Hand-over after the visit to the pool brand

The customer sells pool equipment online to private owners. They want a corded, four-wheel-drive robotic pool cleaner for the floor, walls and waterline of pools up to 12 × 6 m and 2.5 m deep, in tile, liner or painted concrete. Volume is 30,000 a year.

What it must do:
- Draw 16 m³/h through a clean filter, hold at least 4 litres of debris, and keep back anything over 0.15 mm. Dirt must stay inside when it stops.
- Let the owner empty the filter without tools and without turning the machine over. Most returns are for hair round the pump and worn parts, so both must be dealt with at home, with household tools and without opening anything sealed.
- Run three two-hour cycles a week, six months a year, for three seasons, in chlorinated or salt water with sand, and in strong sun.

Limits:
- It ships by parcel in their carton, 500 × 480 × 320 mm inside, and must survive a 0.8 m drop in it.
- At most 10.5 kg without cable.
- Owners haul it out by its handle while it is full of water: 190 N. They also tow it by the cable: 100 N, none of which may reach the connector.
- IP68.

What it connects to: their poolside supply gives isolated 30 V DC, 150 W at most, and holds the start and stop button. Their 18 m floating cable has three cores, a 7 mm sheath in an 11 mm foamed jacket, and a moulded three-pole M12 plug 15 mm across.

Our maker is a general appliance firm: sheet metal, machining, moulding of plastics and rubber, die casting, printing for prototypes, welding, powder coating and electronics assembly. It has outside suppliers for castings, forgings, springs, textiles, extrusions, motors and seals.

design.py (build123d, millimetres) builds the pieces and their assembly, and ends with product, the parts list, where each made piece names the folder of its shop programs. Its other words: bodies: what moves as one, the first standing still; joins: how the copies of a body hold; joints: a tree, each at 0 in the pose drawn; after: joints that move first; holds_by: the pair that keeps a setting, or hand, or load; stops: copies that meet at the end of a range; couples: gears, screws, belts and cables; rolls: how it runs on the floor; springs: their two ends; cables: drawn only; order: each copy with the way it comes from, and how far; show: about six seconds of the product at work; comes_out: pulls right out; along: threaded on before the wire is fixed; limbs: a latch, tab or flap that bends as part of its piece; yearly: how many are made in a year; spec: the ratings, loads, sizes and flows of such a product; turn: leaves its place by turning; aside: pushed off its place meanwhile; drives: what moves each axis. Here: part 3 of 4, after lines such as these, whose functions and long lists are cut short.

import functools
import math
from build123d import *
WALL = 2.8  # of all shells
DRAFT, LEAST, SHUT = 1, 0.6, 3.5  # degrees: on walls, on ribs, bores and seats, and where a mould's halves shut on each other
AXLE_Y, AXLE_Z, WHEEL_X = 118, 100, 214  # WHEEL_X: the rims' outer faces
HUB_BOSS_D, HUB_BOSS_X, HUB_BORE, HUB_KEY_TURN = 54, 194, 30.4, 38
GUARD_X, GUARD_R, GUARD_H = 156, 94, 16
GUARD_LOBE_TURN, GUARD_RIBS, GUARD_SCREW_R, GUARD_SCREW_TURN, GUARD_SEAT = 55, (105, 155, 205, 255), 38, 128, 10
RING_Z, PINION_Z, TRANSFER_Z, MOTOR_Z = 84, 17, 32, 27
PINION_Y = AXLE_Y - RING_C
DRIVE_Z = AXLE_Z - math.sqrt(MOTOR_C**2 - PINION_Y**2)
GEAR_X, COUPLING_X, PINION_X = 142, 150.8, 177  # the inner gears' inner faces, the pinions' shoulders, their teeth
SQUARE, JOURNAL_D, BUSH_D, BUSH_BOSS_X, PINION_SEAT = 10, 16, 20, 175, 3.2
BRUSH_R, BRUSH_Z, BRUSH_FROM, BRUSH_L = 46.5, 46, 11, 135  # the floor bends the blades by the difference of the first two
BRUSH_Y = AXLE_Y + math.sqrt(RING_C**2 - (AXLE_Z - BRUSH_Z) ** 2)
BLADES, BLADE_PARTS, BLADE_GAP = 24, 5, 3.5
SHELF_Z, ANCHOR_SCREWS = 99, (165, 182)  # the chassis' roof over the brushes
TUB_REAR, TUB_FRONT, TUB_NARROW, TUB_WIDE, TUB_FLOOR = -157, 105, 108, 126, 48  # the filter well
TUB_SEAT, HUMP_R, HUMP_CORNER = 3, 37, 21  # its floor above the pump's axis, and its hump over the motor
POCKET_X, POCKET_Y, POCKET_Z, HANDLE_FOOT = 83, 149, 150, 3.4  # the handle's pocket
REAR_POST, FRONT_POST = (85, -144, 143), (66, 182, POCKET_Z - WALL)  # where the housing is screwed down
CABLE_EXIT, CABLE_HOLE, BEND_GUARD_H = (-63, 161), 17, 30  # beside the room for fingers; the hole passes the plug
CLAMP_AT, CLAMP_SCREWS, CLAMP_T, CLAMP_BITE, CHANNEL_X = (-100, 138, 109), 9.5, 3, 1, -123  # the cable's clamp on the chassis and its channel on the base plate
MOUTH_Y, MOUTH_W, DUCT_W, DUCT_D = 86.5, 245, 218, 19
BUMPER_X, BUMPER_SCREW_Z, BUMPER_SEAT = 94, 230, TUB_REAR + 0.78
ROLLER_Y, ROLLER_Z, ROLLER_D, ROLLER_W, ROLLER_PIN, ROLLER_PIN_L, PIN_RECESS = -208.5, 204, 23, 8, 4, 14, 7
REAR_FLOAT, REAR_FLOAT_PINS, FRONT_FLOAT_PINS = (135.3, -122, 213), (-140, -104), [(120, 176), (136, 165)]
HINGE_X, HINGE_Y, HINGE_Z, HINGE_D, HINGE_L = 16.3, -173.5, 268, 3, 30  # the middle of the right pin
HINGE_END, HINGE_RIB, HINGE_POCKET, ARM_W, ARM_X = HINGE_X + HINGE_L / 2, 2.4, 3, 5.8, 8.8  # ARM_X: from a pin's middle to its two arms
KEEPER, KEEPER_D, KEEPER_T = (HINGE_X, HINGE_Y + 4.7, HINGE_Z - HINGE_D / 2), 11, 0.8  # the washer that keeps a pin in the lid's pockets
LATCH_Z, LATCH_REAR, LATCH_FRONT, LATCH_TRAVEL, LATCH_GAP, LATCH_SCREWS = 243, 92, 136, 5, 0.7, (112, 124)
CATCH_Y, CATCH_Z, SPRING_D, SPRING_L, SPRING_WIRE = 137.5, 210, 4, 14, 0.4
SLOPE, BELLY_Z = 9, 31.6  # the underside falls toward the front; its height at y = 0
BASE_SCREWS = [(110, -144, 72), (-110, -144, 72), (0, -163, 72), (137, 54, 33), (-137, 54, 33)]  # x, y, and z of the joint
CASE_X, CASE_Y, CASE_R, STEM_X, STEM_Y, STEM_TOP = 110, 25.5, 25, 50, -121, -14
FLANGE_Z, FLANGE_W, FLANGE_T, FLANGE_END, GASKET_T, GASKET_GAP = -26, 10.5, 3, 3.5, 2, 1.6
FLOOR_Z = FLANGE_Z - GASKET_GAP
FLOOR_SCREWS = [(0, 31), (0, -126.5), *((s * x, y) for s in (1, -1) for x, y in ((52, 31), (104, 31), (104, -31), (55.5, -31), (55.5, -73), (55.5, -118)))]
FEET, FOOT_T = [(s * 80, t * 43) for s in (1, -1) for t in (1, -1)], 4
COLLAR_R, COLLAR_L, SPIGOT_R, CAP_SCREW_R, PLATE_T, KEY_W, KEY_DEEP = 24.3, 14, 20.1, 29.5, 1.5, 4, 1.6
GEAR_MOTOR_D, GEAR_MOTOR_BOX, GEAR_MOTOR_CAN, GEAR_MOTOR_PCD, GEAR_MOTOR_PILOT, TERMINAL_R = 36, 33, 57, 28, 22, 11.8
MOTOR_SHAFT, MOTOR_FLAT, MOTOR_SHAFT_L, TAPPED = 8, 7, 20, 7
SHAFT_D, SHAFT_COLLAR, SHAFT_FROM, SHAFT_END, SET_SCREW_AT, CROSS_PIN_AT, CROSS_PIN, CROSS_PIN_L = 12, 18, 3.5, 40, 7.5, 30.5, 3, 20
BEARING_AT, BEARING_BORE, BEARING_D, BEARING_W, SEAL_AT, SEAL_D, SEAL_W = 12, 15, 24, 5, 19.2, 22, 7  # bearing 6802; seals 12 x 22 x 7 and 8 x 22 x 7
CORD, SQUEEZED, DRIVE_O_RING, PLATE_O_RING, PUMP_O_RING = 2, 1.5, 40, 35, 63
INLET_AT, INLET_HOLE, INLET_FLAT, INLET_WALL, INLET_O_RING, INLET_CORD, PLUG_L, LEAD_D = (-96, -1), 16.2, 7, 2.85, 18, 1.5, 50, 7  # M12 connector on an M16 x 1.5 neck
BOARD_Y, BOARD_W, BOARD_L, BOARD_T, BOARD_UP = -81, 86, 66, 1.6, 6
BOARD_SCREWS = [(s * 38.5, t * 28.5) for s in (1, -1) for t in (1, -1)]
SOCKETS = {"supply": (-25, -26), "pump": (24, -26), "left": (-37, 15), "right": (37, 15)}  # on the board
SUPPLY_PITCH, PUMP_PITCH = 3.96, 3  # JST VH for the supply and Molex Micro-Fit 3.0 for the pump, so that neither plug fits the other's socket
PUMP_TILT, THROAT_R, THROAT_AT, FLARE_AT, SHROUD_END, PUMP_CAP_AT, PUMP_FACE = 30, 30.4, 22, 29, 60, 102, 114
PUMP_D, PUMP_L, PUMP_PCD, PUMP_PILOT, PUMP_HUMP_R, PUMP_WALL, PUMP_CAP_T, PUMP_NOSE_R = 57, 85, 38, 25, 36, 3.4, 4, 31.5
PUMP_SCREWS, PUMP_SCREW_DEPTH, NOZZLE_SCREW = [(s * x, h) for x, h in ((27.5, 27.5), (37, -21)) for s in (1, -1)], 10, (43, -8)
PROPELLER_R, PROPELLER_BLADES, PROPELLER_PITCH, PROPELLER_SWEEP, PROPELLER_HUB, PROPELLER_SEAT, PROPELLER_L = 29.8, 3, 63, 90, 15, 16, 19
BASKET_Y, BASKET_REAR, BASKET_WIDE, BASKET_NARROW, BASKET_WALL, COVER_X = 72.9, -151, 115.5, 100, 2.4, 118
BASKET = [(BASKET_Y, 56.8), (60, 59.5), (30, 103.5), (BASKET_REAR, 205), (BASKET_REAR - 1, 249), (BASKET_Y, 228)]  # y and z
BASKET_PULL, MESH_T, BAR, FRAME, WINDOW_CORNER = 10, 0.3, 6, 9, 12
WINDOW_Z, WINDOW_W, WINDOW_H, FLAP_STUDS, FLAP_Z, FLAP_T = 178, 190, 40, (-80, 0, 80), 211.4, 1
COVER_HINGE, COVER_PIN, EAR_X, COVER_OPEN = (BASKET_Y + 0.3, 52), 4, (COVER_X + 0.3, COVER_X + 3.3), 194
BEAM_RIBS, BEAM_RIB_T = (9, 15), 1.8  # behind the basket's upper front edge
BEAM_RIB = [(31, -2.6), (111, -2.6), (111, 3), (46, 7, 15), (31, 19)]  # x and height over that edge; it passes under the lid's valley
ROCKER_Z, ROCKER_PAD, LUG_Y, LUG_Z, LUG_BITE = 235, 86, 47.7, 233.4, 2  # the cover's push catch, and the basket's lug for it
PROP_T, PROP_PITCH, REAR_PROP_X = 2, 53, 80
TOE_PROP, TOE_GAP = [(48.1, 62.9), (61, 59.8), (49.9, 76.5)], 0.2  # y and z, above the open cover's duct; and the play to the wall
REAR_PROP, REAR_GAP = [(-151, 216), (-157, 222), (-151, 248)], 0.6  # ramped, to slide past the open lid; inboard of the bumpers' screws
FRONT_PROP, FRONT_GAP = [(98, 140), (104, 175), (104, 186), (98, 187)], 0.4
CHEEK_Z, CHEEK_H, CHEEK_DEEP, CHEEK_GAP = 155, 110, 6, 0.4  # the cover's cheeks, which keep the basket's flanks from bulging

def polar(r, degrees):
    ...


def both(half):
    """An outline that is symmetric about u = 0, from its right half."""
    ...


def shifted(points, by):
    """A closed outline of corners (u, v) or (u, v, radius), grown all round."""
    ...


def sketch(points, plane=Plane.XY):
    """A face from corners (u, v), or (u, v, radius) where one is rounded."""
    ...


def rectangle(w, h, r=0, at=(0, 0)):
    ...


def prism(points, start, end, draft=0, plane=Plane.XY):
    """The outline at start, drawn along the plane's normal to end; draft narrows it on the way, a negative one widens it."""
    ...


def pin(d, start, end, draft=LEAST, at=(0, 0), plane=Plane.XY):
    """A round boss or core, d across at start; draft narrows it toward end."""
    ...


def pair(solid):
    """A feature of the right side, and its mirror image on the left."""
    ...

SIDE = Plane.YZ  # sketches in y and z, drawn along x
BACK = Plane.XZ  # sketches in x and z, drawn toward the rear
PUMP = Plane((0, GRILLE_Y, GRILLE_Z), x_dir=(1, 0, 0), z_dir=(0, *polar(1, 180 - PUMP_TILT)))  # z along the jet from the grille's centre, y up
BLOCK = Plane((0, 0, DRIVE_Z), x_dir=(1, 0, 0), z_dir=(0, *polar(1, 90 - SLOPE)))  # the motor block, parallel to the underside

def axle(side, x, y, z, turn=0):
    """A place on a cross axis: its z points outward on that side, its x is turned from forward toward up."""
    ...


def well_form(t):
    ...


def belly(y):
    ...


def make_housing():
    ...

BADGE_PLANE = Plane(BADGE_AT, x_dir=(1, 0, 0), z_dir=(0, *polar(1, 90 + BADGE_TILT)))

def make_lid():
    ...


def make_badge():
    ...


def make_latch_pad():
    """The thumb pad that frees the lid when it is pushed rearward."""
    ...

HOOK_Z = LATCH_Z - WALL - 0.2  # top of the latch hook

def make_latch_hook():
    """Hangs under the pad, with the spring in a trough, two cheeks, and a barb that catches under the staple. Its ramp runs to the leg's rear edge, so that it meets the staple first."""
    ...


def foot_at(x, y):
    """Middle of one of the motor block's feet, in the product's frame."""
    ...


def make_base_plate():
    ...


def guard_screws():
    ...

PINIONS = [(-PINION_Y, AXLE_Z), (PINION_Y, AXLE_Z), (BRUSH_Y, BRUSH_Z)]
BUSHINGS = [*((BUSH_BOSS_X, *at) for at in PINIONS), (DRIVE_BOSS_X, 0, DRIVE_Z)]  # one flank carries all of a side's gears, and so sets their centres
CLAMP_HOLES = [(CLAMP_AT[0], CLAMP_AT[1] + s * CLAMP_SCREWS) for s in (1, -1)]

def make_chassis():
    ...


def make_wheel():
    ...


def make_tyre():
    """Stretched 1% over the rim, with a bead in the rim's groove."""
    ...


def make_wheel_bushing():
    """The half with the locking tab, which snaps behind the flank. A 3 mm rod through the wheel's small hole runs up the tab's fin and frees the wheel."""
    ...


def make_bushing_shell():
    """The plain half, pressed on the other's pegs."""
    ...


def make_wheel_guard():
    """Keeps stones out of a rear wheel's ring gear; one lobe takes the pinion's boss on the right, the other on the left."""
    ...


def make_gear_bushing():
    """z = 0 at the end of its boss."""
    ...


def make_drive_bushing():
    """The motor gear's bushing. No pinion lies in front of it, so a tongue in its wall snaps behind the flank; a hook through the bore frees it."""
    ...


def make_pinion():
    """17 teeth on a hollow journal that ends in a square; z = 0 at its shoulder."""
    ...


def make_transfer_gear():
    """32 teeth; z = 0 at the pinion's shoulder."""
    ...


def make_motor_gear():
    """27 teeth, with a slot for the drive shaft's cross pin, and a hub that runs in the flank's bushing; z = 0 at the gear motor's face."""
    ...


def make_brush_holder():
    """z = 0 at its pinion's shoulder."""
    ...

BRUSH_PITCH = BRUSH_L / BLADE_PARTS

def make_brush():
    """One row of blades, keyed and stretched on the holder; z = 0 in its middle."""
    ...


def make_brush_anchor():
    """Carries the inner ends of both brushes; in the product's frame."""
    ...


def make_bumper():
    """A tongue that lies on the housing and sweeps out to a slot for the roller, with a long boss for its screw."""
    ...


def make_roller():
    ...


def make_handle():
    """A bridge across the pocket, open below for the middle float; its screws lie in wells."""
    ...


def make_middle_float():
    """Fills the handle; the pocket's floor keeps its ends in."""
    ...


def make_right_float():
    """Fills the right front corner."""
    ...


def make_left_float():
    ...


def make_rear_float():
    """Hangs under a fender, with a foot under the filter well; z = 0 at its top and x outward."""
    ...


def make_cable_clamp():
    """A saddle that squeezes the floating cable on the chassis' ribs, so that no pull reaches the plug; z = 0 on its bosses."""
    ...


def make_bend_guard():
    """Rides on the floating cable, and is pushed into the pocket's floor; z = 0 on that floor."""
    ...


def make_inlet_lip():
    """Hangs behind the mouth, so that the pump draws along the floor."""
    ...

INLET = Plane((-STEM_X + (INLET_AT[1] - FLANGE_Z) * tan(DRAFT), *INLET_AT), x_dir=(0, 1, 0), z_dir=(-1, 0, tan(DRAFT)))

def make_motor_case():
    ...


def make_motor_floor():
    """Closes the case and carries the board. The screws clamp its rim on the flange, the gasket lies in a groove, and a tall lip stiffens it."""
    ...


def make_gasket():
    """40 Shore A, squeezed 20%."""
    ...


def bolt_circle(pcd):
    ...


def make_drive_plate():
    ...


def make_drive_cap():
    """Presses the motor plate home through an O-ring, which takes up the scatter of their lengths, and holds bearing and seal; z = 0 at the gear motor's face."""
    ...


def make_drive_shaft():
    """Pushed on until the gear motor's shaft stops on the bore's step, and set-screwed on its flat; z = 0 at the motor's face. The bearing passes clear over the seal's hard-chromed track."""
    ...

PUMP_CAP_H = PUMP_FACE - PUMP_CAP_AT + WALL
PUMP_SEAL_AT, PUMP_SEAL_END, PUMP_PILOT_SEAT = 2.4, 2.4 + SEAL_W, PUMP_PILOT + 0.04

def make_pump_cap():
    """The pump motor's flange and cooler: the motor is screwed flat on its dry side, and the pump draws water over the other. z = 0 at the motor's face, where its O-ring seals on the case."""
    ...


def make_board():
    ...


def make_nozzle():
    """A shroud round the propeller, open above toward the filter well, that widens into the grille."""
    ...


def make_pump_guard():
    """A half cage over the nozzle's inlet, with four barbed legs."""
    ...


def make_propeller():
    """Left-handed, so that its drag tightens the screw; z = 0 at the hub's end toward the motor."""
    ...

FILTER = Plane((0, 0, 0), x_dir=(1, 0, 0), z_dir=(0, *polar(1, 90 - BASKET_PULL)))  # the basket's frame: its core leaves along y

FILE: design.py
TO_FILTER = FILTER.location.inverse()


def basket_x(y):
    return BASKET_WIDE - (BASKET_WIDE - BASKET_NARROW) * (BASKET_Y - y) / (BASKET_Y - BASKET_REAR)


def basket_form(t):
    """In the product's frame; with t, open toward the front."""
    side = shifted(BASKET, -t)
    side = [(BASKET_Y + 20, side[0][1] - 7), *side, (BASKET_Y + 20, side[-1][1] - 2)] if t else side
    return prism(side, -130, 130, plane=SIDE) & prism(both([(basket_x(y) - t, y) for y in (-170, 100)]), 30, 270)


def mesh_panel(k):
    """The plane and the outline of the panel inside the basket's toe (1), floor (2) or top (4)."""
    a, b = (Vector(0, *p) for p in shifted(BASKET, -BASKET_WALL)[k:k + 2])
    return Plane(a, x_dir=(1, 0, 0), z_dir=Vector(1, 0, 0).cross(b - a)).offset(-MESH_T), both([(basket_x(a.Y) - 5, 1.5), (basket_x(b.Y) - 5, (b - a).length - 1.5)])


SIDE_MESH = shifted([(62, 65), *BASKET[2:5], (62, 229)], -4.5)  # y and z
FLANK_TURN = math.atan2(BASKET_WIDE - BASKET_NARROW, BASKET_Y - BASKET_REAR)


def side_mesh_plane(side):
    """z points to the right on both sides."""
    return Plane((side * (basket_x(0) - BASKET_WALL) - (MESH_T if side > 0 else 0), 0, 0), x_dir=(side * math.sin(FLANK_TURN), math.cos(FLANK_TURN), 0), z_dir=(math.cos(FLANK_TURN), -side * math.sin(FLANK_TURN), 0))


def cloth(outline):
    with BuildPart() as panel:
        extrude(sketch(outline), MESH_T, (0, 0, 1))
    return panel.part


def make_toe_mesh():
    return cloth(mesh_panel(1)[1])


def make_floor_mesh():
    return cloth(mesh_panel(2)[1])


def make_top_mesh():
    return cloth(mesh_panel(4)[1])


def make_side_mesh():
    return cloth(SIDE_MESH)


def basket_windows(k, rows):
    """Four columns of windows in the toe, floor or top, drawn along the basket's z; the beam under the bow is wider."""
    a, b = (Vector(0, *p) for p in BASKET[k:k + 2])
    step, out = (b - a).normalized(), []
    for row in range(rows):
        ends = [a + (b - a) * ((row + j) / rows) + step * ((1 - 2 * j) * (BAR / 2 if 0 < row + j < rows else FRAME + 10 * (k + j == 5))) for j in (0, 1)]
        (p, w), (q, v) = ((FILTER.to_local_coords(e), basket_x(e.Y) - FRAME) for e in ends)
        low, high = min(p.Z, q.Z) - 6, max(p.Z, q.Z) + 6
        for column in (0, 1):
            corners = [(column * w / 2 + BAR / 2, p.Y), ((column + 1) * w / 2 - BAR / 2 * (1 - column), p.Y), ((column + 1) * v / 2 - BAR / 2 * (1 - column), q.Y), (column * v / 2 + BAR / 2, q.Y)]
            outline = [(*corner, WINDOW_CORNER) for corner in corners]
            out += pair(prism(outline, *((high, low) if k == 4 else (low, high)), LEAST))
    return out


BOW = FILTER.to_local_coords((0, *BASKET[-1]))  # the middle of the basket's upper front edge


def bow_opening():
    return prism(both([(30, BOW.Z + 0.6), (27, BOW.Z + 28, 19)]), -BOW.Y - 1, -BOW.Y + 22, DRAFT, BACK)


def beam_ribs():
    """They carry a full basket's weight from its sides to the bow's flanks."""
    rib = Pos(0, BOW.Y, BOW.Z) * prism(BEAM_RIB, 0, 25, plane=BACK)
    return [r for y in BEAM_RIBS for r in pair(rib & prism(rectangle(300, BEAM_RIB_T, at=(0, BOW.Y - y)), BOW.Z - 3, BOW.Z + 25, LEAST))]


def props(side, gap):
    """The outline of a row of props, drawn across the filter and trimmed to the well."""
    return prism(side, -COVER_X, COVER_X, plane=SIDE) & well_form(-gap)


def basket_props():
    """Five on the toe bear on the well's step, and two on the rear wall; in the basket's frame."""
    toe, rear = TO_FILTER * props(TOE_PROP, TOE_GAP), TO_FILTER * props(REAR_PROP, REAR_GAP)
    a, b = (FILTER.to_local_coords((0, *root)) for root in (TOE_PROP[-1], REAR_PROP[0]))
    return [*(toe & prism(rectangle(PROP_T, 40, at=(k * PROP_PITCH, a.Y)), a.Z, a.Z - 20, LEAST) for k in range(-2, 3)),
            *pair(rear & prism(rectangle(PROP_T, 80, at=(REAR_PROP_X, b.Z)), -b.Y, 10 - b.Y, DRAFT, BACK))]


EAR = Plane((0, *COVER_HINGE), x_dir=FILTER.y_dir, z_dir=(1, 0, 0))  # on the cover's hinge, square to the basket's frame


EAR_ROOT = [(-13, 6.5), (-3.6, 6.5), (-3.5, 11), (-13, 11)]


def basket_ear():
    """A fork, open upward, that one of the cover's pins snaps into. The open cover hangs free from them; swung further, its duct meets the basket's toe."""
    r = COVER_PIN / 2 + 0.1
    fork = [EAR_ROOT[0], (-4.2, -3.8, 3), (4, -3.8, 3), (4, 3.6), (r + 0.3, 3.6), (r - 0.4, 2), (r, 1), (r, -r, r - 0.05), (-r, -r, r - 0.05), (-r, 3.6), *EAR_ROOT[2:]]
    return prism(fork, *EAR_X, plane=EAR) + prism(EAR_ROOT, BASKET_WIDE - 2.2, EAR_X[0], plane=EAR)


def make_basket():
    """A frame with a bow to lift it by."""
    outline = shifted(BASKET, -FRAME)[2:]
    front, bar = 52, (-45, 230)
    sides = [[(outline[0][0], outline[0][1] + 3, 6), (*outline[1], 6), (*outline[2], 6), (bar[0] - BAR / 2, bar[1], 6)], [(front, 96, 3), (bar[0] + BAR, bar[1] - 1, 4), (front, 221, 6)]]
    bow = prism(both([(34, BOW.Z - 2), (30.5, BOW.Z + 31.4, 22)]), -BOW.Y + 1, -BOW.Y + 20, plane=BACK) & prism(rectangle(90, 16, at=(0, BOW.Y - 9)), BOW.Z - 3, BOW.Z + 35, 2)
    with BuildPart() as basket:
        add(TO_FILTER * (basket_form(0).cut(basket_form(BASKET_WALL), *(w for s in sides for w in pair(prism(s, 90, 130, plane=SIDE))))))
        add([*basket_windows(1, 1), *basket_windows(2, 2), *basket_windows(4, 2)], mode=Mode.SUBTRACT)
        lug = prism([(LUG_Y - 0.5, BASKET[5][1] + 1), (LUG_Y + 9, BASKET[5][1] + 1), (LUG_Y + 1.6, LUG_Z), (LUG_Y + 0.4, LUG_Z)], 0.3 - BAR / 2, BAR / 2 - 0.3, plane=SIDE)
        foot = prism([(HUMP_R + WALL + 0.05, -112), (HUMP_R + WALL + 0.05, -128), (46.2, -136), (46, -104)], -1.2, 1.2, plane=Plane(PUMP.origin, x_dir=PUMP.y_dir, z_dir=(1, 0, 0)))  # it rests on the hump
        add([TO_FILTER * foot, TO_FILTER * lug, *pair(TO_FILTER * basket_ear()), bow - bow_opening() - TO_FILTER * basket_form(BASKET_WALL)])
        add([*beam_ribs(), *basket_props()])
    return basket.part


DUCT_REAR = MOUTH_Y - DUCT_D / 2 - 2


def duct():
    """The way up through the cover; its mouth fits over the housing's collar."""
    roof = [(60, 40), (TUB_FRONT - 6, 40), (TUB_FRONT - 8.6, 205.6, 19), (60, 205.6)]
    return prism(rectangle(DUCT_W + 4, DUCT_D + 4, 3.8, (0, MOUTH_Y)), TUB_FLOOR, 215, 0.55) & prism(roof, -120, 120, plane=SIDE)


def rocker_taper():
    """The rocker's arm narrows toward its hook."""
    return prism(rectangle(11.4, 40, at=(0, ROCKER_Z)), -COVER_HINGE[0] - 1, -30, SHUT, BACK)


def rocker():
    """Stands on two spring legs. A thumb on its pad lifts the hook at its other end off the basket's lug."""
    y, top, hook, low = COVER_HINGE[0], BASKET[-1][1], LUG_Y - 0.2, LUG_Z - LUG_BITE
    side = [(y + 1, ROCKER_Z + 0.3), (y + 1, ROCKER_Z + 2.7), (hook - 5, ROCKER_Z + 2), (hook - 5, ROCKER_Z - 0.6), (hook - 1.2, low), (hook, low), (hook, ROCKER_Z)]
    arm = prism(side, -6, 6, plane=SIDE) & rocker_taper()
    pad = prism(rectangle(24, 2.8, at=(0, ROCKER_Z + 1.5)), -y, -ROCKER_PAD, 2, BACK) & prism(rectangle(24, 40, 6, (0, ROCKER_PAD - 20)), top, top + 20)
    return [arm, pad, *pair(prism(rectangle(6, 1.6, at=(8.9, y + 0.8)), top, ROCKER_Z + 1))]


def stud_windows():
    """The mould reaches through these behind the studs' heads; the flap covers them."""
    return [prism(rectangle(2.4, 3.8, at=(x + s * 2.9, FLAP_Z)), FLAP_T + 0.2 - BASKET_Y, -DUCT_REAR - 1, 0, BACK) for x in FLAP_STUDS for s in (1, -1)]


def make_filter_cover():
    """Closes the basket's front and leads the water up into it; it swings down on two pins to empty it. In the product's frame."""
    top, cheek = BASKET[-1][1], COVER_X - BASKET_WIDE - CHEEK_GAP
    lip = both([(BASKET_WIDE - 2.9, BASKET[0][1] + 4, 2), (BASKET_WIDE - 2.9, top - 2.7, 2)])
    stud = both([(1.7, 0), (1.7, -FLAP_T - 0.2), (3.7, -FLAP_T - 0.2), (3.7, -FLAP_T - 1.2), (2.2, -FLAP_T - 2)])
    with BuildPart() as cover:
        add(prism(both([(COVER_X, TUB_FLOOR), (COVER_X, top + 1, 3)]), -BASKET_Y, -DUCT_REAR, plane=BACK))
        add(prism([(74, TUB_FLOOR), (TUB_FRONT - 4.7, TUB_FLOOR), (TUB_FRONT - 6.3, 208, 21), (74, 208.6)], -120, 120, plane=SIDE) & prism(both([(113.8, 40), (112.2, 220)]), -74, -110, DRAFT, BACK))
        add([prism(lip, -BASKET_Y, 3 - BASKET_Y, plane=BACK) - prism(shifted(lip, -1.6), -BASKET_Y, 3 - BASKET_Y, plane=BACK), *(prism(stud, FLAP_Z - 1.5, FLAP_Z + 1.5).moved(Pos(x, BASKET_Y)) for x in FLAP_STUDS),
             *rocker(), *pair(pin(COVER_PIN, COVER_X - 2, EAR_X[1], 0, COVER_HINGE, SIDE))])
        add([*pair(props(FRONT_PROP, FRONT_GAP) & prism(rectangle(PROP_T, 400, at=(2 * PROP_PITCH, 0)), -FRONT_PROP[0][0], -TUB_FRONT, DRAFT, BACK)),
             *pair(prism(rectangle(cheek, CHEEK_H, at=(COVER_X - cheek / 2, CHEEK_Z)), -BASKET_Y, CHEEK_DEEP - BASKET_Y, 2, BACK))])
        add([duct(), prism(rectangle(WINDOW_W, WINDOW_H, 6, (0, WINDOW_Z)), -BASKET_Y, -80, DRAFT, BACK), *stud_windows()], mode=Mode.SUBTRACT)
    return cover.part


FLAP = [(x, z, 4) for x, z in both([(WINDOW_W / 2 + 5, WINDOW_Z - WINDOW_H / 2 - 5), (WINDOW_W / 2 + 5, FLAP_Z + 7)])]
FLAP_HOLE = 4.6


def make_flap():
    """Buttoned over the heads of the cover's studs; it keeps the dirt in when the pump stops."""
    with BuildPart() as flap:
        extrude(sketch(FLAP), FLAP_T, (0, 0, 1))
        with Locations(*((x, FLAP_Z) for x in FLAP_STUDS)):
            Hole(FLAP_HOLE / 2)
    return flap.part


def make_latch_spring():
    with BuildPart() as spring:
        revolve(sketch(rectangle(SPRING_WIRE, SPRING_L, at=((SPRING_D - SPRING_WIRE) / 2, SPRING_L / 2)), Plane.XZ), Axis.Z)
    return spring.part

# ---------------------------------------------------------------- bought parts


def make_screw(d, length, tapping=True):
    """Pan head with a cross recess: thread-forming, or ISO 7045."""
    head, high, point, tip = (1.9 * d, 0.83 * d, 0.8 * d, 0.1 * d) if tapping else ({3: 5.6, 4: 8}[d], {3: 2.4, 4: 3.1}[d], 0.12 * d, 0.38 * d)
    with BuildPart() as screw:
        revolve(sketch([(0, -length), (tip, -length), (d / 2, point - length), (d / 2, 0), (head / 2, 0), (head / 2, high, 0.55 * high), (0, high)], Plane.XZ), Axis.Z)
        with Locations((0, 0, high)):
            Box(d, d / 4, high, mode=Mode.SUBTRACT)
            Box(d / 4, d, high, mode=Mode.SUBTRACT)
    return screw.part


def make_set_screw():
    with BuildPart() as screw:
        revolve(sketch([(0, -5), (1.5, -5), (2, -4.5), (2, 0), (0, 0)], Plane.XZ), Axis.Z)
        add(hexagon(2, 0, -2), mode=Mode.SUBTRACT)
    return screw.part


def make_dowel(d, length):
    with BuildPart() as dowel:
        Cylinder(d / 2, length, align=(Align.CENTER, Align.CENTER, Align.MIN))
        chamfer(dowel.edges().filter_by(GeomType.CIRCLE), 0.1 * d)
    return dowel.part


def make_ring(inside, outside, width):
    with BuildPart() as ring:
        revolve(sketch(rectangle((outside - inside) / 2, width, at=((outside + inside) / 4, width / 2)), Plane.XZ), Axis.Z)
    return ring.part


def make_o_ring(bore, cord=CORD):
    with BuildPart() as ring:
        Torus((bore + cord) / 2, cord / 2)
    return ring.part


def make_shaft_seal(d):
    """Two sprung lips back to back, with grease between them."""
    r, out, w = d / 2, SEAL_D / 2, SEAL_W
    half = [(out, 0.6), (out - 0.35, 0), (out - 1.3, 0), (out - 1.4, 2.8), (r + 2.2, 2.8), (r + 2.4, 1), (r + 2, 0.3), (r + 1, 0.3), (r - 0.14, 1.4), (r + 1, 3)]
    with BuildPart() as seal:
        revolve(sketch([*half, *((a, w - b) for a, b in half[::-1])], Plane.XZ), Axis.Z)
    return seal.part


def motor_face(d, length, pilot, pilot_h, pcd, thread):
    """A motor's body behind z = 0, with its centring boss, tapped holes and shaft bore."""
    with BuildPart() as body:
        revolve(sketch([(0, -length), (d / 2, -length, 0.6), (d / 2, 0, 0.4), (pilot / 2, 0), (pilot / 2, pilot_h), (MOTOR_SHAFT / 2 + 0.1, pilot_h), (MOTOR_SHAFT / 2 + 0.1, -TAPPED), (0, -TAPPED)], Plane.XZ), Axis.Z)
        add([pin(thread, 0, -TAPPED, 0, at) for at in bolt_circle(pcd)], mode=Mode.SUBTRACT)
    return body.part


def make_gearbox():
    return motor_face(GEAR_MOTOR_D, GEAR_MOTOR_BOX, GEAR_MOTOR_PILOT, 2.5, GEAR_MOTOR_PCD, 3)


GEAR_MOTOR_END = -GEAR_MOTOR_BOX - GEAR_MOTOR_CAN


def make_gear_motor():
    r, end = GEAR_MOTOR_D / 2 - 0.1, GEAR_MOTOR_END
    with BuildPart() as motor:
        revolve(sketch([(0, end - 2), (5.7, end - 2), (5.7, end), (r, end, 1), (r, -GEAR_MOTOR_BOX), (0, -GEAR_MOTOR_BOX)], Plane.XZ), Axis.Z)
        with Locations(*((0, s * TERMINAL_R, end - 2.5) for s in (1, -1))):
            Box(3.2, 0.5, 7)  # terminals
    return motor.part


def motor_shaft(length, flat):
    with BuildPart() as shaft:
        revolve(sketch([(0, -TAPPED), (MOTOR_SHAFT / 2, -TAPPED), (MOTOR_SHAFT / 2, length - 0.4), (MOTOR_SHAFT / 2 - 0.4, length), (0, length)], Plane.XZ), Axis.Z)
        add(prism(rectangle(MOTOR_SHAFT, MOTOR_SHAFT, at=(MOTOR_FLAT, 0)), length - flat, length), mode=Mode.SUBTRACT)
    return shaft.part


def make_gear_motor_shaft():
    return motor_shaft(MOTOR_SHAFT_L, 15)


def make_pump_motor():
    with BuildPart() as motor:
        add(motor_face(PUMP_D, PUMP_L, PUMP_PILOT, 2, PUMP_PCD, 4))
        add(pin(7, 1 - PUMP_L, -3 - PUMP_L, 0, (0, -17)))  # grommet of the three phase leads
    return motor.part


PUMP_SHAFT_L = PUMP_FACE - SHROUD_END + PROPELLER_SEAT


def make_pump_shaft():
    with BuildPart() as shaft:
        add(motor_shaft(PUMP_SHAFT_L, PROPELLER_SEAT + 1))
        with Locations((0, 0, PUMP_SHAFT_L)):
            Hole(2, 12)
    return shaft.part


def hexagon(flats, start, end):
    return prism([polar(flats / math.sqrt(3), 60 * k) for k in range(6)], start, end)


def make_nut(flats, start, end):
    with BuildPart() as nut:
        add(hexagon(flats, start, end))
        Hole(8, 40)
    return nut.part


def make_socket():
    """Sealed M12 panel connector with three pins; z = 0 on the case's wall, where its O-ring lies in a groove."""
    groove, deep = INLET_O_RING / 2, 0.75 * INLET_CORD
    with BuildPart() as socket:
        revolve(sketch([(0, -9), (7.4, -9), (8, -8.4), (8, 0), (groove, 0), (groove, deep), (groove + 2, deep), (groove + 2, 0), (12.5, 0), (12.5, 4), (6, 4), (6, 15), (4.3, 15), (4.3, 7), (0, 7)], Plane.XZ), Axis.Z)
        add(prism(rectangle(4, 20, at=(INLET_FLAT + 2, 0)), -9, 0), mode=Mode.SUBTRACT)
        add([pin(1.5, 7, 13, 0, polar(2.4, 120 * k)) for k in range(3)])
    return socket.part


def make_plug():
    """Moulded on the floating cable's end; its ring screws on the socket."""
    with BuildPart() as plug:
        revolve(sketch([(0, 7), (4.2, 7), (4.2, 15), (6, 15), (6, 7), (7.5, 7), (7.5, 21), (6.5, 21), (6.5, 22), (7.3, 22), (7, PLUG_L - 10), (4.6, PLUG_L), (0, PLUG_L)], Plane.XZ), Axis.Z)
        add([pin(1.5, 7, 13.5, 0, polar(2.4, 120 * k)) for k in range(3)], mode=Mode.SUBTRACT)
    return plug.part


# ---------------------------------------------------------------- places


def meshed(turn, driver, driven, way):
    """The turn of a gear that meshes with one at this turn; way is the direction from that one's centre to its own."""
    return way + 180 + ((way - turn) * driver + 180) / driven


SIDES = {"right": 1, "left": -1}
MOTOR_WAY, BRUSH_WAY = math.degrees(math.atan2(AXLE_Z - DRIVE_Z, PINION_Y)), math.degrees(math.atan2(BRUSH_Z - AXLE_Z, BRUSH_Y - AXLE_Y))
REAR_TURN = 19
REAR_PINION_TURN = REAR_TURN * RING_Z / PINION_Z
MOTOR_TURN = meshed(REAR_PINION_TURN, TRANSFER_Z, MOTOR_Z, -MOTOR_WAY)
FRONT_PINION_TURN = meshed(MOTOR_TURN, MOTOR_Z, TRANSFER_Z, MOTOR_WAY)
FRONT_TURN = (180 - (180 - FRONT_PINION_TURN) * PINION_Z / RING_Z) % (360 / RING_Z) - 360 / RING_Z
BRUSH_TURN = BRUSH_WAY - (BRUSH_WAY - FRONT_TURN) * RING_Z / PINION_Z

# Right before left, rear before front
WHEELS = [(s, y, turn, tread) for s in (1, -1) for y, turn, tread in ((-AXLE_Y, REAR_TURN, 3), (AXLE_Y, FRONT_TURN, 16))]
GEARS = [(s, *at, turn) for s in (1, -1) for at, turn in zip(PINIONS, (REAR_PINION_TURN, FRONT_PINION_TURN, BRUSH_TURN))]
COUPLINGS = [axle(s, COUPLING_X, y, z, turn) for s, y, z, turn in GEARS]
MOTORS = [axle(s, CASE_X, 0, DRIVE_Z, -SLOPE) for s in (1, -1)]
SHAFTS = [axle(s, CASE_X, 0, DRIVE_Z, MOTOR_TURN) for s in (1, -1)]
AT_BLOCK, AT_PUMP = BLOCK.location, PUMP.location
PUMP_MOTOR, AT_PROPELLER = AT_PUMP * Pos(0, 0, -PUMP_FACE), AT_PUMP * Pos(0, 0, -SHROUD_END)
AT_BOARD, AT_SOCKET, AT_EXIT = AT_BLOCK * Pos(0, BOARD_Y, FLOOR_Z + BOARD_UP), AT_BLOCK * INLET.location, Pos(*CABLE_EXIT, POCKET_Z)
SPRING_Z = HOOK_Z - SPRING_D / 2 - 0.05
UNDER, RADIAL = Rot(180, 0, 0), Rot(0, 90, 0)


def spot(place, x=0, y=0, z=0):
    return [round(v, 2) for v in (place * Pos(x, y, z)).position]


def way(place, x=0, y=0, z=1):
    return [round(v, 4) for v in (place * Pos(x, y, z)).position - place.position]


def copies(name, *numbers):
    return [f"{name}-{n}" for n in numbers]


def run(name, first, last):
    return copies(name, *range(first, last + 1))


def put(names, come_from=(0, 0, 1), travel=40):
    return {"put": names, "from": list(come_from), "travel": travel}


if __name__ == "__main__":
    wheel, tyre, wheel_bushing, bushing_shell, wheel_guard = make_wheel(), make_tyre(), make_wheel_bushing(), make_bushing_shell(), make_wheel_guard()
    gear_bushing, drive_bushing, pinion, transfer_gear, motor_gear = make_gear_bushing(), make_drive_bushing(), make_pinion(), make_transfer_gear(), make_motor_gear()
    brush_holder, brush, bumper, roller, rear_float = make_brush_holder(), make_brush(), make_bumper(), make_roller(), make_rear_float()
    drive_plate, drive_cap, drive_shaft, side_mesh = make_drive_plate(), make_drive_cap(), make_drive_shaft(), make_side_mesh()
    gearbox, gear_motor, gear_motor_shaft, set_screw = make_gearbox(), make_gear_motor(), make_gear_motor_shaft(), make_set_screw()
    inner_ring, outer_ring = make_ring(BEARING_BORE, 17.9, BEARING_W), make_ring(18.3, BEARING_D, BEARING_W)
    plate_o_ring, bonded_seal, keeper = make_o_ring(PLATE_O_RING), make_ring(4.1, 7.2, 1), make_ring(3.7, KEEPER_D, KEEPER_T)
    drive_seal, drive_o_ring, cross_pin, roller_pin = make_shaft_seal(SHAFT_D), make_o_ring(DRIVE_O_RING), make_dowel(CROSS_PIN, CROSS_PIN_L), make_dowel(ROLLER_PIN, ROLLER_PIN_L)
    screw_4x12, screw_4x16, screw_4x25, screw_3x8, screw_3x12, keeper_screw = (make_screw(*size) for size in ((4, 12), (4, 16), (4, 25), (3, 8), (3, 12), (2.9, 6.5)))
    screw_m3x6, screw_m4x10, hinge_pin = make_screw(3, 6, False), make_screw(4, 10, False), make_dowel(HINGE_D, HINGE_L)

    assembly = Compound(children=[
        Location() * make_chassis(),  # Chassis-1
        Location() * make_base_plate(),  # Base plate-1
        Location() * make_housing(),  # Housing-1
        Location() * make_inlet_lip(),  # Inlet lip-1
        Location() * make_handle(),  # Handle-1
        Location() * make_middle_float(),  # Middle float-1
        Location() * make_right_float(),  # Right float-1
        Location() * make_left_float(),  # Left float-1
        *[Location((s * REAR_FLOAT[0], *REAR_FLOAT[1:]), (0, 0, turn)) * rear_float for s, turn in ((1, 0), (-1, 180))],  # Rear float
        *[Pos(s * BUMPER_X) * bumper for s in (1, -1)],  # Bumper
        *[axle(s, BUMPER_X, ROLLER_Y, ROLLER_Z) * roller for s in (1, -1)],  # Roller
        *[axle(s, BUMPER_X - ROLLER_PIN_L / 2, ROLLER_Y, ROLLER_Z) * roller_pin for s in (1, -1)],  # Roller pin
        Pos(*CLAMP_AT) * make_cable_clamp(),  # Cable clamp-1
        AT_EXIT * make_bend_guard(),  # Bend guard-1
        Location() * make_lid(),  # Lid-1
        BADGE_PLANE.location * make_badge(),  # Badge-1
        *[axle(s, HINGE_END - HINGE_L, HINGE_Y, HINGE_Z) * hinge_pin for s in (1, -1)],  # Hinge pin
        *[Pos(s * KEEPER[0], *KEEPER[1:]) * UNDER * keeper for s in (1, -1)],  # Keeper
        Location() * make_latch_pad(),  # Latch pad-1
        Location() * make_latch_hook(),  # Latch hook-1
        Location((0, LATCH_REAR, SPRING_Z), (-90, 0, 0)) * make_latch_spring(),  # Latch spring-1
        *[axle(s, WHEEL_X, y, AXLE_Z, turn) * wheel for s, y, turn, tread in WHEELS],  # Wheel
        *[axle(s, WHEEL_X, y, AXLE_Z, tread) * tyre for s, y, turn, tread in WHEELS],  # Tyre
        *[axle(s, HUB_BOSS_X, y, AXLE_Z, HUB_KEY_TURN) * wheel_bushing for s, y, turn, tread in WHEELS],  # Wheel bushing
        *[axle(s, HUB_BOSS_X, y, AXLE_Z, HUB_KEY_TURN + 180) * bushing_shell for s, y, turn, tread in WHEELS],  # Bushing shell
        *[axle(s, GUARD_X, -AXLE_Y, AXLE_Z, GUARD_LOBE_TURN) * wheel_guard for s in (1, -1)],  # Wheel guard
        *[axle(s, *at) * gear_bushing for s in (1, -1) for at in BUSHINGS[:-1]],  # Gear bushing
        *[axle(s, *BUSHINGS[-1]) * drive_bushing for s in (1, -1)],  # Drive bushing
        *[place * pinion for place in COUPLINGS],  # Pinion
        *[COUPLINGS[k] * transfer_gear for k in (0, 1, 3, 4)],  # Transfer gear
        *[COUPLINGS[k] * brush_holder for k in (2, 5)],  # Brush holder
        *[axle(s, BRUSH_FROM + (k + 0.5) * BRUSH_PITCH, BRUSH_Y, BRUSH_Z, BRUSH_TURN) * brush for s in (1, -1) for k in range(BLADE_PARTS)],  # Brush
        Location() * make_brush_anchor(),  # Brush anchor-1
        AT_BLOCK * make_motor_case(),  # Motor case-1
        AT_BLOCK * make_motor_floor(),  # Motor floor-1
        AT_BLOCK * Pos(0, 0, FLOOR_Z - (GASKET_T - GASKET_GAP) / 2) * make_gasket(),  # Gasket-1
        AT_BOARD * make_board(),  # Board-1
        AT_SOCKET * make_socket(),  # Socket-1
        AT_SOCKET * Pos(0, 0, 0.375 * INLET_CORD) * make_o_ring(INLET_O_RING, INLET_CORD),  # Socket O-ring-1
        AT_SOCKET * make_nut(20, -INLET_WALL, -INLET_WALL - 3),  # Socket nut-1
        AT_SOCKET * make_plug(),  # Plug-1
        *[place * gearbox for place in MOTORS],  # Gearbox
        *[place * gear_motor for place in MOTORS],  # Gear motor
        *[place * gear_motor_shaft for place in SHAFTS],  # Gear motor shaft
        *[place * drive_plate for place in MOTORS],  # Drive plate
        *[place * Pos(0, 0, PLATE_T + SQUEEZED / 2) * plate_o_ring for place in MOTORS],  # Plate O-ring
        *[place * drive_cap for place in MOTORS],  # Drive cap
        *[place * Pos(0, 0, COLLAR_L - 1.3) * drive_o_ring for place in MOTORS],  # Drive O-ring
        *[place * Pos(0, 0, SEAL_AT) * drive_seal for place in MOTORS],  # Drive seal
        *[place * Pos(0, 0, BEARING_AT) * outer_ring for place in MOTORS],  # Bearing outer ring
        *[place * Pos(0, 0, BEARING_AT) * inner_ring for place in SHAFTS],  # Bearing inner ring
        *[place * drive_shaft for place in SHAFTS],  # Drive shaft
        *[place * Pos(MOTOR_FLAT - MOTOR_SHAFT / 2 + 5, 0, SET_SCREW_AT) * RADIAL * set_screw for place in SHAFTS],  # Set screw
        *[place * Pos(-CROSS_PIN_L / 2, 0, CROSS_PIN_AT) * RADIAL * cross_pin for place in SHAFTS],  # Cross pin
        *[place * motor_gear for place in SHAFTS],  # Motor gear
        PUMP_MOTOR * make_pump_motor(),  # Pump motor-1
        PUMP_MOTOR * make_pump_shaft(),  # Pump shaft-1
        PUMP_MOTOR * make_pump_cap(),  # Pump cap-1
        PUMP_MOTOR * Pos(0, 0, SQUEEZED / 2) * make_o_ring(PUMP_O_RING),  # Pump O-ring-1
        PUMP_MOTOR * Pos(0, 0, PUMP_SEAL_AT) * make_shaft_seal(MOTOR_SHAFT),  # Pump seal-1
        *[PUMP_MOTOR * Pos(*at, PUMP_CAP_T) * bonded_seal for at in bolt_circle(PUMP_PCD)],  # Bonded seal
        AT_PROPELLER * make_propeller(),  # Propeller-1
        AT_PUMP * make_nozzle(),  # Nozzle-1
        AT_PUMP * make_pump_guard(),  # Pump guard-1
        FILTER.location * make_basket(),  # Basket-1
        mesh_panel(1)[0].location * make_toe_mesh(),  # Toe mesh-1
        mesh_panel(2)[0].location * make_floor_mesh(),  # Floor mesh-1
        mesh_panel(4)[0].location * make_top_mesh(),  # Top mesh-1
        *[side_mesh_plane(s).location * side_mesh for s in (1, -1)],  # Side mesh
        Location() * make_filter_cover(),  # Filter cover-1
        BACK.offset(-BASKET_Y).location * make_flap(),  # Flap-1
        *[Pos(x, y, z - WALL) * UNDER * screw_4x12 for x, y, z in BASE_SCREWS],  # Base screw
        *[Pos(foot_at(*at)) * Pos(0, 0, FOOT_T / 2) * screw_4x12 for at in FEET],  # Block screw
        *[Pos(0, y, SHELF_Z) * screw_4x12 for y in ANCHOR_SCREWS],  # Anchor screw
        *[axle(s, GUARD_X + GUARD_SEAT + 2.5, *at) * screw_4x12 for s in (1, -1) for at in guard_screws()],  # Guard screw
        *[Pos(s * REAR_POST[0], REAR_POST[1], REAR_POST[2] + WALL) * screw_4x12 for s in (1, -1)],  # Housing screw
        *[Pos(s * FRONT_POST[0], FRONT_POST[1], POCKET_Z + HANDLE_FOOT) * screw_4x16 for s in (1, -1)],  # Handle screw
        *[Location((s * BUMPER_X, BUMPER_SEAT, BUMPER_SCREW_Z), (-90, 0, 0)) * screw_4x12 for s in (1, -1)],  # Bumper screw
        *[place * Pos(0, 0, PINION_SEAT) * screw_4x25 for place in COUPLINGS],  # Pinion screw
        *[PUMP_MOTOR * Pos(*at, PUMP_CAP_T) * screw_3x12 for at in PUMP_SCREWS],  # Pump screw
        *[PUMP_MOTOR * Pos(s * NOZZLE_SCREW[0], NOZZLE_SCREW[1], PUMP_CAP_H) * screw_3x12 for s in (1, -1)],  # Nozzle screw
        *[Pos(*at, CLAMP_AT[2] + CLAMP_T) * screw_4x12 for at in CLAMP_HOLES],  # Clamp screw
        *[Pos(s * KEEPER[0], KEEPER[1], KEEPER[2] - KEEPER_T) * UNDER * keeper_screw for s in (1, -1)],  # Keeper screw
        *[AT_BLOCK * Pos(*at, FLOOR_Z - WALL) * UNDER * screw_3x12 for at in FLOOR_SCREWS],  # Floor screw
        *[place * Pos(s * CAP_SCREW_R, 0, COLLAR_L + WALL) * screw_3x12 for place in MOTORS for s in (1, -1)],  # Cap screw
        *[AT_BOARD * Pos(*at, BOARD_T) * screw_3x8 for at in BOARD_SCREWS],  # Board screw
        *[Pos(0, y, HOOK_Z - 3) * UNDER * screw_3x12 for y in LATCH_SCREWS],  # Latch screw
        *[place * Pos(*at, PLATE_T) * screw_m3x6 for place in MOTORS for at in bolt_circle(GEAR_MOTOR_PCD)],  # Gearbox screw
        *[PUMP_MOTOR * Pos(*at, PUMP_CAP_T + 1) * screw_m4x10 for at in bolt_circle(PUMP_PCD)],  # Pump motor screw
        AT_PROPELLER * Pos(0, 0, PROPELLER_L) * make_screw(4, 12, False),  # Propeller screw-1
    ])


# ---------------------------------------------------------------- product

UP, DOWN, FORWARD, REARWARD, RIGHT = (0, 0, 1), (0, 0, -1), (0, 1, 0), (0, -1, 0), (1, 0, 0)
JET, BLOCK_UP, BLOCK_DOWN = way(AT_PUMP), way(AT_BLOCK), way(AT_BLOCK, z=-1)
GREY, DARK, BLACK, PALE, WHITE = "#66706f plastic", "#444443 plastic", "#1d1d1d plastic", "#a4a5a3 plastic", "#f3efee plastic"
GEAR_MOTOR, GEAR_MOTOR_TORQUE, GEAR_MOTOR_RPM = "planetary gear motor 36 mm, 24 V, 200 rpm, 0.9 N m", 0.9, 180  # N m and rpm under load
PUMP_MOTOR_NAME = "brushless DC motor 57 mm, 30 V 85 W, 2800 rpm, with hard-chromed stainless shaft"
SOCKET_NAME = "sealed panel connector M12 T-coded, 3 pins with leads, M16 x 1.5 neck, 63 V 12 A, IP68"
SEAL_NAME = "twin-lip rotary shaft seal {} x 22 x 7, type DC, FKM, stainless springs, greased"
GEAR_MOTOR_AMPS, GEAR_MOTOR_LIMIT, PUMP_AMPS, PUMP_LIMIT, PUMP_TORQUE = 1, 1.22, 2.6, 2.87, 0.08  # running and at the board's limits; N m an ampere
RATIO, EFFICIENCY = TRANSFER_Z / MOTOR_Z * RING_Z / PINION_Z, 0.8


def made(name, material, finish, **more):
    return {name: {"folder": name.lower().replace(" ", "_"), "material": material, "finish": finish, **more}}


def tapped(d, pitch, pcd):
    return [{"male": False, "d": d, "pitch": pitch, "from": [*at, 0], "to": [*at, -TAPPED]} for at in bolt_circle(pcd)]


def fine(d, male, start, end):
    return [{"male": male, "d": d, "pitch": {12: 1, 16: 1.5}[d], "from": [0, 0, start], "to": [0, 0, end]}]


def hinge(name, at, axis=RIGHT, on="frame", **more):
    return {"name": name, "type": "hinge", "on": on, "moves": name, "at": list(at), "axis": list(axis), **more}


def brush_rows(k):
    return run("Brush", BLADE_PARTS * k + 1, BLADE_PARTS * (k + 1))


def drive_side(k, side):
    """Bodies, joints, couples and joins of one side's gear train; k is 0 on the right and 1 on the left."""
    s, n, w, p = SIDES[side], k + 1, 2 * k + 1, 3 * k + 1
    rear, front, rear_pinion, front_pinion, brush, shaft = (f"{side} {name}" for name in ("rear wheel", "front wheel", "rear pinion", "front pinion", "brush", "drive shaft"))
    bodies = {rear: [f"Wheel-{w}", f"Tyre-{w}"], front: [f"Wheel-{w + 1}", f"Tyre-{w + 1}"],
              rear_pinion: [f"Pinion-{p}", f"Pinion screw-{p}", f"Transfer gear-{w}"], front_pinion: [f"Pinion-{p + 1}", f"Pinion screw-{p + 1}", f"Transfer gear-{w + 1}"],
              brush: [f"Pinion-{p + 2}", f"Pinion screw-{p + 2}", f"Brush holder-{n}", *brush_rows(k)],
              shaft: [f"{name}-{n}" for name in ("Drive shaft", "Gear motor shaft", "Set screw", "Cross pin", "Motor gear", "Bearing inner ring")]}
    joints = [hinge(rear, (s * HUB_BOSS_X, -AXLE_Y, AXLE_Z)), hinge(front, (s * HUB_BOSS_X, AXLE_Y, AXLE_Z)), hinge(shaft, (s * CASE_X, 0, DRIVE_Z)),
              *(hinge(name, (s * BUSH_BOSS_X, *at)) for name, at in zip((rear_pinion, front_pinion, brush), PINIONS))]
    couples = [{"follows": a, "drive": b, "ratio": ratio, "between": between} for a, b, ratio, between in (
        (rear_pinion, rear, RING_Z / PINION_Z, [f"Pinion-{p}", f"Wheel-{w}"]), (shaft, rear_pinion, -TRANSFER_Z / MOTOR_Z, [f"Motor gear-{n}", f"Transfer gear-{w}"]),
        (front_pinion, shaft, -MOTOR_Z / TRANSFER_Z, [f"Transfer gear-{w + 1}", f"Motor gear-{n}"]), (front, front_pinion, PINION_Z / RING_Z, [f"Wheel-{w + 1}", f"Pinion-{p + 1}"]),
        (brush, front, RING_Z / PINION_Z, [f"Pinion-{p + 2}", f"Wheel-{w + 1}"]))]
    joins = [[f"{a}-{n}", f"{b}-{n}", "press"] for a, b in (("Drive seal", "Drive cap"), ("Bearing inner ring", "Drive shaft"), ("Cross pin", "Drive shaft"),
                                                         ("Motor gear", "Drive shaft"), ("Roller pin", "Bumper"))]
    return bodies, joints, couples, joins + [[row, f"Brush holder-{n}", "press"] for row in brush_rows(k)]


def motor_steps(k, side):
    """A gear motor with its plate and drive shaft, and the cap that closes it in. The bearing is pressed on the bare shaft by its inner ring."""
    n, out, across = k + 1, way(MOTORS[k]), way(SHAFTS[k], 1, 0, 0)
    inward = [-v for v in out]
    return [{"group": f"{side} shaft", "steps": [{"put": [f"Drive shaft-{n}"]}, put([f"Bearing outer ring-{n}", f"Bearing inner ring-{n}"], out)]},
            {"group": f"{side} motor", "steps": [{"put": [f"Gearbox-{n}", f"Gear motor-{n}", f"Gear motor shaft-{n}"]}, put([f"Drive plate-{n}"], out), put(run("Gearbox screw", 4 * k + 1, 4 * k + 4), out),
                                                put([f"@{side} shaft"], out), put([f"Set screw-{n}"], across)]},
            {"group": f"{side} cap", "steps": [{"put": [f"Drive cap-{n}"]}, put([f"Drive seal-{n}"], out), put([f"Drive O-ring-{n}"], inward)]},
            put([f"@{side} motor"], out, 130), put([f"Plate O-ring-{n}"], out, 50), put([f"@{side} cap"], out, 50), put(run("Cap screw", 2 * k + 1, 2 * k + 2), out), put([f"Cross pin-{n}"], across), put([f"Motor gear-{n}"], out)]


def gear_steps(k, side):
    """The bushings go in first, and the fourth centres the motor block. Then one hand holds a transfer gear in mesh while the other pushes its pinion home from outside."""
    out = (SIDES[side], 0, 0)
    pinion = lambda j: [put([f"Pinion-{3 * k + j}"], out, 50), put([f"Pinion screw-{3 * k + j}"], out, 70)]
    gear = lambda j, turn: {"put": [f"Transfer gear-{2 * k + j}"], "path": [[0, *polar(6, turn)], [0, 0, 140]]}
    return [put([f"Wheel guard-{k + 1}"], out, 50), put(run("Guard screw", 2 * k + 1, 2 * k + 2), out), put([*run("Gear bushing", 3 * k + 1, 3 * k + 3), f"Drive bushing-{k + 1}"], out),
            gear(1, 180 - MOTOR_WAY), *pinion(1), gear(2, MOTOR_WAY), *pinion(2), *pinion(3)]


def wheel_steps(k):
    s, n = WHEELS[k][0], k + 1
    halves = [put([f"{name}-{n}"], (0, *polar(1, HUB_KEY_TURN + turn)), 25) for name, turn in (("Wheel bushing", 0), ("Bushing shell", 180))]
    return [{"group": f"wheel {n}", "steps": [{"put": [f"Wheel-{n}"]}, put([f"Tyre-{n}"], (s, 0, 0), 50), *halves]}, put([f"@wheel {n}"], (s, 0, 0), 70)]


def bumper_steps(n):
    return [{"group": f"bumper {n}", "steps": [{"put": [f"Bumper-{n}"]}, put([f"Roller-{n}"], REARWARD), put([f"Roller pin-{n}"], RIGHT)]}, put([f"@bumper {n}"], REARWARD, 50), put([f"Bumper screw-{n}"], FORWARD)]


def lead(d, finish, *points):
    return {"d": d, "finish": finish, "through": [["frame", list(at), list(heading)] for at, heading in points]}


def on_board(name, x=0, up=0):
    return spot(AT_BOARD, SOCKETS[name][0] + x, SOCKETS[name][1], BOARD_T + up)


def in_block(at, heading):
    return spot(AT_BLOCK, *at), way(AT_BLOCK, *Vector(heading).normalized())


def supply_core(k, colour):
    """From the socket to its pin of J1, in a loop that lets the floor lie beside the case while it is plugged in."""
    z = -1 - 2.3 * k
    return lead(2.2, f"{colour} rubber", (spot(AT_SOCKET, *polar(2.4, 120 * k), -9), way(AT_SOCKET, z=-1)), in_block((-3, -89, z), (1, 0, 0)), in_block((9, -101, z), (0, -1, 0)), in_block((-3, -113, z), (-1, 0, 0)),
                in_block((SOCKETS["supply"][0] + (1 - k) * SUPPLY_PITCH + 9, -110, z), (-1, 0.3, -0.1)), (on_board("supply", (1 - k) * SUPPLY_PITCH), BLOCK_DOWN))


def in_channel(y):
    return (CHANNEL_X, y, belly(y) + WALL + LEAD_D / 2 + 0.1), way(AT_BLOCK, 0, 1, 0)


def pump_phase(k, colour):
    """From its pin of J2, along the stem, and round into the pump motor's rear."""
    return lead(1.8, f"{colour} rubber", (on_board("pump", k * PUMP_PITCH), BLOCK_UP), in_block((24 + 3 * k, -96, -4), (0, 1, 0)), in_block((25 + 2 * k, -42, -19), (-0.2, 1, -0.1)),
                in_block((10, -17 + 2 * k, -18), (-1, 0, 0.2)), (spot(PUMP_MOTOR, -2 * k, -17, -PUMP_L - 3), JET))


def motor_leads(k, side):
    """From J3 or J4, along the stem and under the pump motor's rear, to a gear motor's two terminals."""
    s, terminal = SIDES[side], CASE_X + GEAR_MOTOR_END - 6
    return [lead(1.6, finish, (on_board(side, s * x), BLOCK_UP), in_block((s * (36 + x), -56, -8), (0, 1, -0.1)), in_block((s * 17, -24 + x, -23 + x / 2), (-s, 0.6, 0)), *bend, in_block((s * terminal, 0, z), (s, 0, 0)))
            for finish, x, bend, z in (("red rubber", 1.3, [in_block((s * 4, -7, -5), (0, 0.4, 1))], TERMINAL_R), ("black rubber", -1.3, [in_block((s * 5, -10, -19), (0, 1, 0.5))], -TERMINAL_R))]


MESHES = {"Side mesh-1": [-2, 0, 0], "Side mesh-2": [2, 0, 0], **{f"{name} mesh-1": way(mesh_panel(k)[0].location, z=-1) for name, k in (("Top", 4), ("Floor", 2), ("Toe", 1))}}  # and the way off their seats
LATCH = ["Latch pad-1", "Latch hook-1", *run("Latch screw", 1, 2)]
LID = ["Lid-1", "Badge-1", *run("Hinge pin", 1, 2), *run("Keeper", 1, 2), *run("Keeper screw", 1, 2), "Latch spring-1"]
UNDER_OPEN_LID = {"aside": {name: [0, -500, 0] for name in (*LID, *LATCH)}}
FILTER_OUT, CATCH_OPEN = 360, 5
TRAINS = [drive_side(k, side) for k, side in enumerate(SIDES)]

product = {
    "name": "Four-wheel-drive pool cleaner",
    "yearly": 30000,
    "pieces": {
        **made("Chassis", "ASA", GREY), **made("Base plate", "ASA", DARK), **made("Housing", "ASA", GREY), **made("Handle", "ASA", DARK), **made("Inlet lip", "TPE", BLACK),
        **made("Cable clamp", "PP-GF30", BLACK), **made("Bend guard", "TPE", BLACK),
        **made("Middle float", "foam", PALE), **made("Right float", "foam", PALE), **made("Left float", "foam", PALE), **made("Rear float", "foam", PALE),
        **made("Bumper", "acetal (POM)", BLACK), **made("Roller", "acetal (POM)", BLACK),
        **made("Lid", "ASA", WHITE), **made("Badge", "ASA", "#2b3f8f plastic"), **made("Latch pad", "acetal (POM)", PALE), **made("Latch hook", "acetal (POM)", PALE),
        **made("Latch spring", "stainless steel 304", "stainless steel"),
        **made("Wheel", "ASA", "#6a696c plastic"), **made("Tyre", "TPU", "#2a2a2a plastic"), **made("Wheel bushing", "acetal (POM)", WHITE), **made("Bushing shell", "acetal (POM)", WHITE), **made("Wheel guard", "PP", BLACK),
        **made("Gear bushing", "HDPE", WHITE), **made("Drive bushing", "HDPE", WHITE), **made("Pinion", "acetal (POM)", WHITE), **made("Transfer gear", "acetal (POM)", WHITE), **made("Motor gear", "acetal (POM)", WHITE),
        **made("Brush holder", "PP", BLACK), **made("Brush", "TPE", "#0f7f86 plastic"), **made("Brush anchor", "acetal (POM)", DARK),
        **made("Motor case", "PP-GF30", BLACK), **made("Motor floor", "PP-GF30", BLACK), **made("Drive cap", "PP-GF30", PALE), **made("Pump cap", "aluminium A380", "black paint"),
        **made("Gasket", "rubber EPDM", "black rubber"), **made("Board", "FR4", "green plastic"),
        **made("Drive plate", "stainless steel 304", "stainless steel"),
        **made("Drive shaft", "stainless steel 316", "chrome", threads=[{"male": False, "d": 4, "pitch": 0.7, "from": [SHAFT_COLLAR / 2, 0, SET_SCREW_AT], "to": [MOTOR_SHAFT / 2, 0, SET_SCREW_AT]}]),
        **made("Propeller", "PP-GF30", BLACK), **made("Nozzle", "PP", PALE), **made("Pump guard", "PP", WHITE),

        **made("Basket", "PP", DARK), **made("Filter cover", "PP", DARK), **made("Flap", "rubber EPDM", "black rubber"),
        **made("Toe mesh", "fabric", "white"), **made("Floor mesh", "fabric", "white"), **made("Top mesh", "fabric", "white"), **made("Side mesh", "fabric", "white"),
        "Gearbox": {"bought": GEAR_MOTOR, "material": "steel and zinc", "finish": "steel", "grams": 151.8, "threads": tapped(3, 0.5, GEAR_MOTOR_PCD)},
        "Gear motor": {"bought": GEAR_MOTOR, "material": "zinc steel", "finish": "grey zinc steel", "grams": 215},
        "Gear motor shaft": {"bought": GEAR_MOTOR, "material": "steel C45", "finish": "steel", "grams": 11},
        "Pump motor": {"bought": PUMP_MOTOR_NAME, "material": "steel", "finish": "blackened steel", "grams": 920, "threads": tapped(4, 0.7, PUMP_PCD)},
        "Pump shaft": {"bought": PUMP_MOTOR_NAME, "material": "stainless steel 316", "finish": "stainless steel", "grams": 29,
                       "threads": [{"male": False, "d": 4, "pitch": 0.7, "from": [0, 0, PUMP_SHAFT_L], "to": [0, 0, PUMP_SHAFT_L - 12]}]},
        "Bearing outer ring": {"bought": "BEARING 6802"}, "Bearing inner ring": {"bought": "BEARING 6802"},
        "Drive seal": {"bought": SEAL_NAME.format(SHAFT_D), "material": "rubber FKM", "finish": "black rubber", "grams": 4.1},
        "Pump seal": {"bought": SEAL_NAME.format(MOTOR_SHAFT), "material": "rubber FKM", "finish": "black rubber", "grams": 5.1},
        "Drive O-ring": {"bought": f"ORING {DRIVE_O_RING}x{CORD}", "material": "rubber EPDM"}, "Pump O-ring": {"bought": f"ORING {PUMP_O_RING}x{CORD}", "material": "rubber EPDM"},
        "Roller pin": {"bought": "grooved pin 4 x 14, half-length taper grooves, ISO 8745", "material": "stainless steel 316", "finish": "stainless steel", "grams": 1.4},
        "Plate O-ring": {"bought": f"ORING {PLATE_O_RING}x{CORD}", "material": "rubber EPDM"}, "Socket O-ring": {"bought": f"ORING {INLET_O_RING}x{INLET_CORD}", "material": "rubber EPDM"},
        "Bonded seal": {"bought": "bonded seal M4, 4.1 x 7.2 x 1, stainless ring with FKM lip", "material": "stainless steel 316", "finish": "stainless steel", "grams": 0.15},
        "Keeper": {"bought": "large washer ISO7093 M3.5, 11 x 0.8, stainless", "material": "stainless steel 316", "finish": "stainless steel", "grams": 0.54},
        "Socket": {"bought": SOCKET_NAME, "material": "PA6", "finish": BLACK, "grams": 12, "threads": fine(16, True, 0, -9) + fine(12, True, 4, 15)},
        "Socket nut": {"bought": SOCKET_NAME, "material": "PA6", "finish": BLACK, "grams": 1, "threads": fine(16, False, -INLET_WALL, -INLET_WALL - 3)},
        "Plug": {"bought": "moulded cable plug M12 T-coded, 3 poles, 63 V 12 A, IP68, on 18 m of floating cable 3 x 1.0 mm2, sheath 7, foamed jacket 11", "material": "PA6", "finish": BLACK, "grams": 14, "threads": fine(12, False, 7, 15)},
        # The ISO screws come with a patch of thread lock
        **{name: {"bought": size, "material": "stainless steel 316", "finish": "stainless steel"} for size, names in {
            "TAPPING 4x12": ("Base screw", "Block screw", "Anchor screw", "Guard screw", "Housing screw", "Bumper screw", "Clamp screw"), "TAPPING 4x16": ("Handle screw",), "TAPPING 4x25": ("Pinion screw",), "TAPPING 2.9x6.5": ("Keeper screw",),
            "TAPPING 3x12": ("Floor screw", "Cap screw", "Latch screw", "Pump screw", "Nozzle screw"), "TAPPING 3x8": ("Board screw",), "ISO7045 M3x6": ("Gearbox screw",), "ISO7045 M4x10": ("Pump motor screw",),
            "ISO7045 M4x12": ("Propeller screw",), "ISO4026 M4x5": ("Set screw",), "ISO2338 3x20": ("Cross pin",), "ISO2338 3x30": ("Hinge pin",)}.items() for name in names}},
    "bodies": {"frame": ["Chassis-1"], **TRAINS[0][0], **TRAINS[1][0], "propeller": ["Pump shaft-1", "Propeller-1", "Propeller screw-1"], "right roller": ["Roller-1"], "left roller": ["Roller-2"],
               "lid": LID, "latch": LATCH, "filter": ["Basket-1", *MESHES], "cover": ["Filter cover-1", "Flap-1"]},
    # Tyres and brushes are stretched on ("press"), and the flap is buttoned ("snap")
    "joins": [*TRAINS[0][3], *TRAINS[1][3], *([f"Tyre-{n}", f"Wheel-{n}", "press"] for n in range(1, 5)), *([name, "Chassis-1", "snap"] for name in (*run("Wheel bushing", 1, 4), *run("Drive bushing", 1, 2))),
              *([f"Bushing shell-{n}", f"Wheel bushing-{n}", "press"] for n in range(1, 5)), ["Bend guard-1", "Housing-1", "snap"],
              *([name, "Chassis-1", "press"] for name in (*run("Gear bushing", 1, 6), "Right float-1", "Left float-1")), *([name, "Housing-1", "press"] for name in run("Rear float", 1, 2)),
              ["Pump seal-1", "Pump cap-1", "press"], ["Pump guard-1", "Nozzle-1", "snap"], ["Badge-1", "Lid-1", "glue"],
              ["Flap-1", "Filter cover-1", "snap"], ["Filter cover-1", "Basket-1", "snap"], *(["Basket-1", name, "weld"] for name in MESHES)],
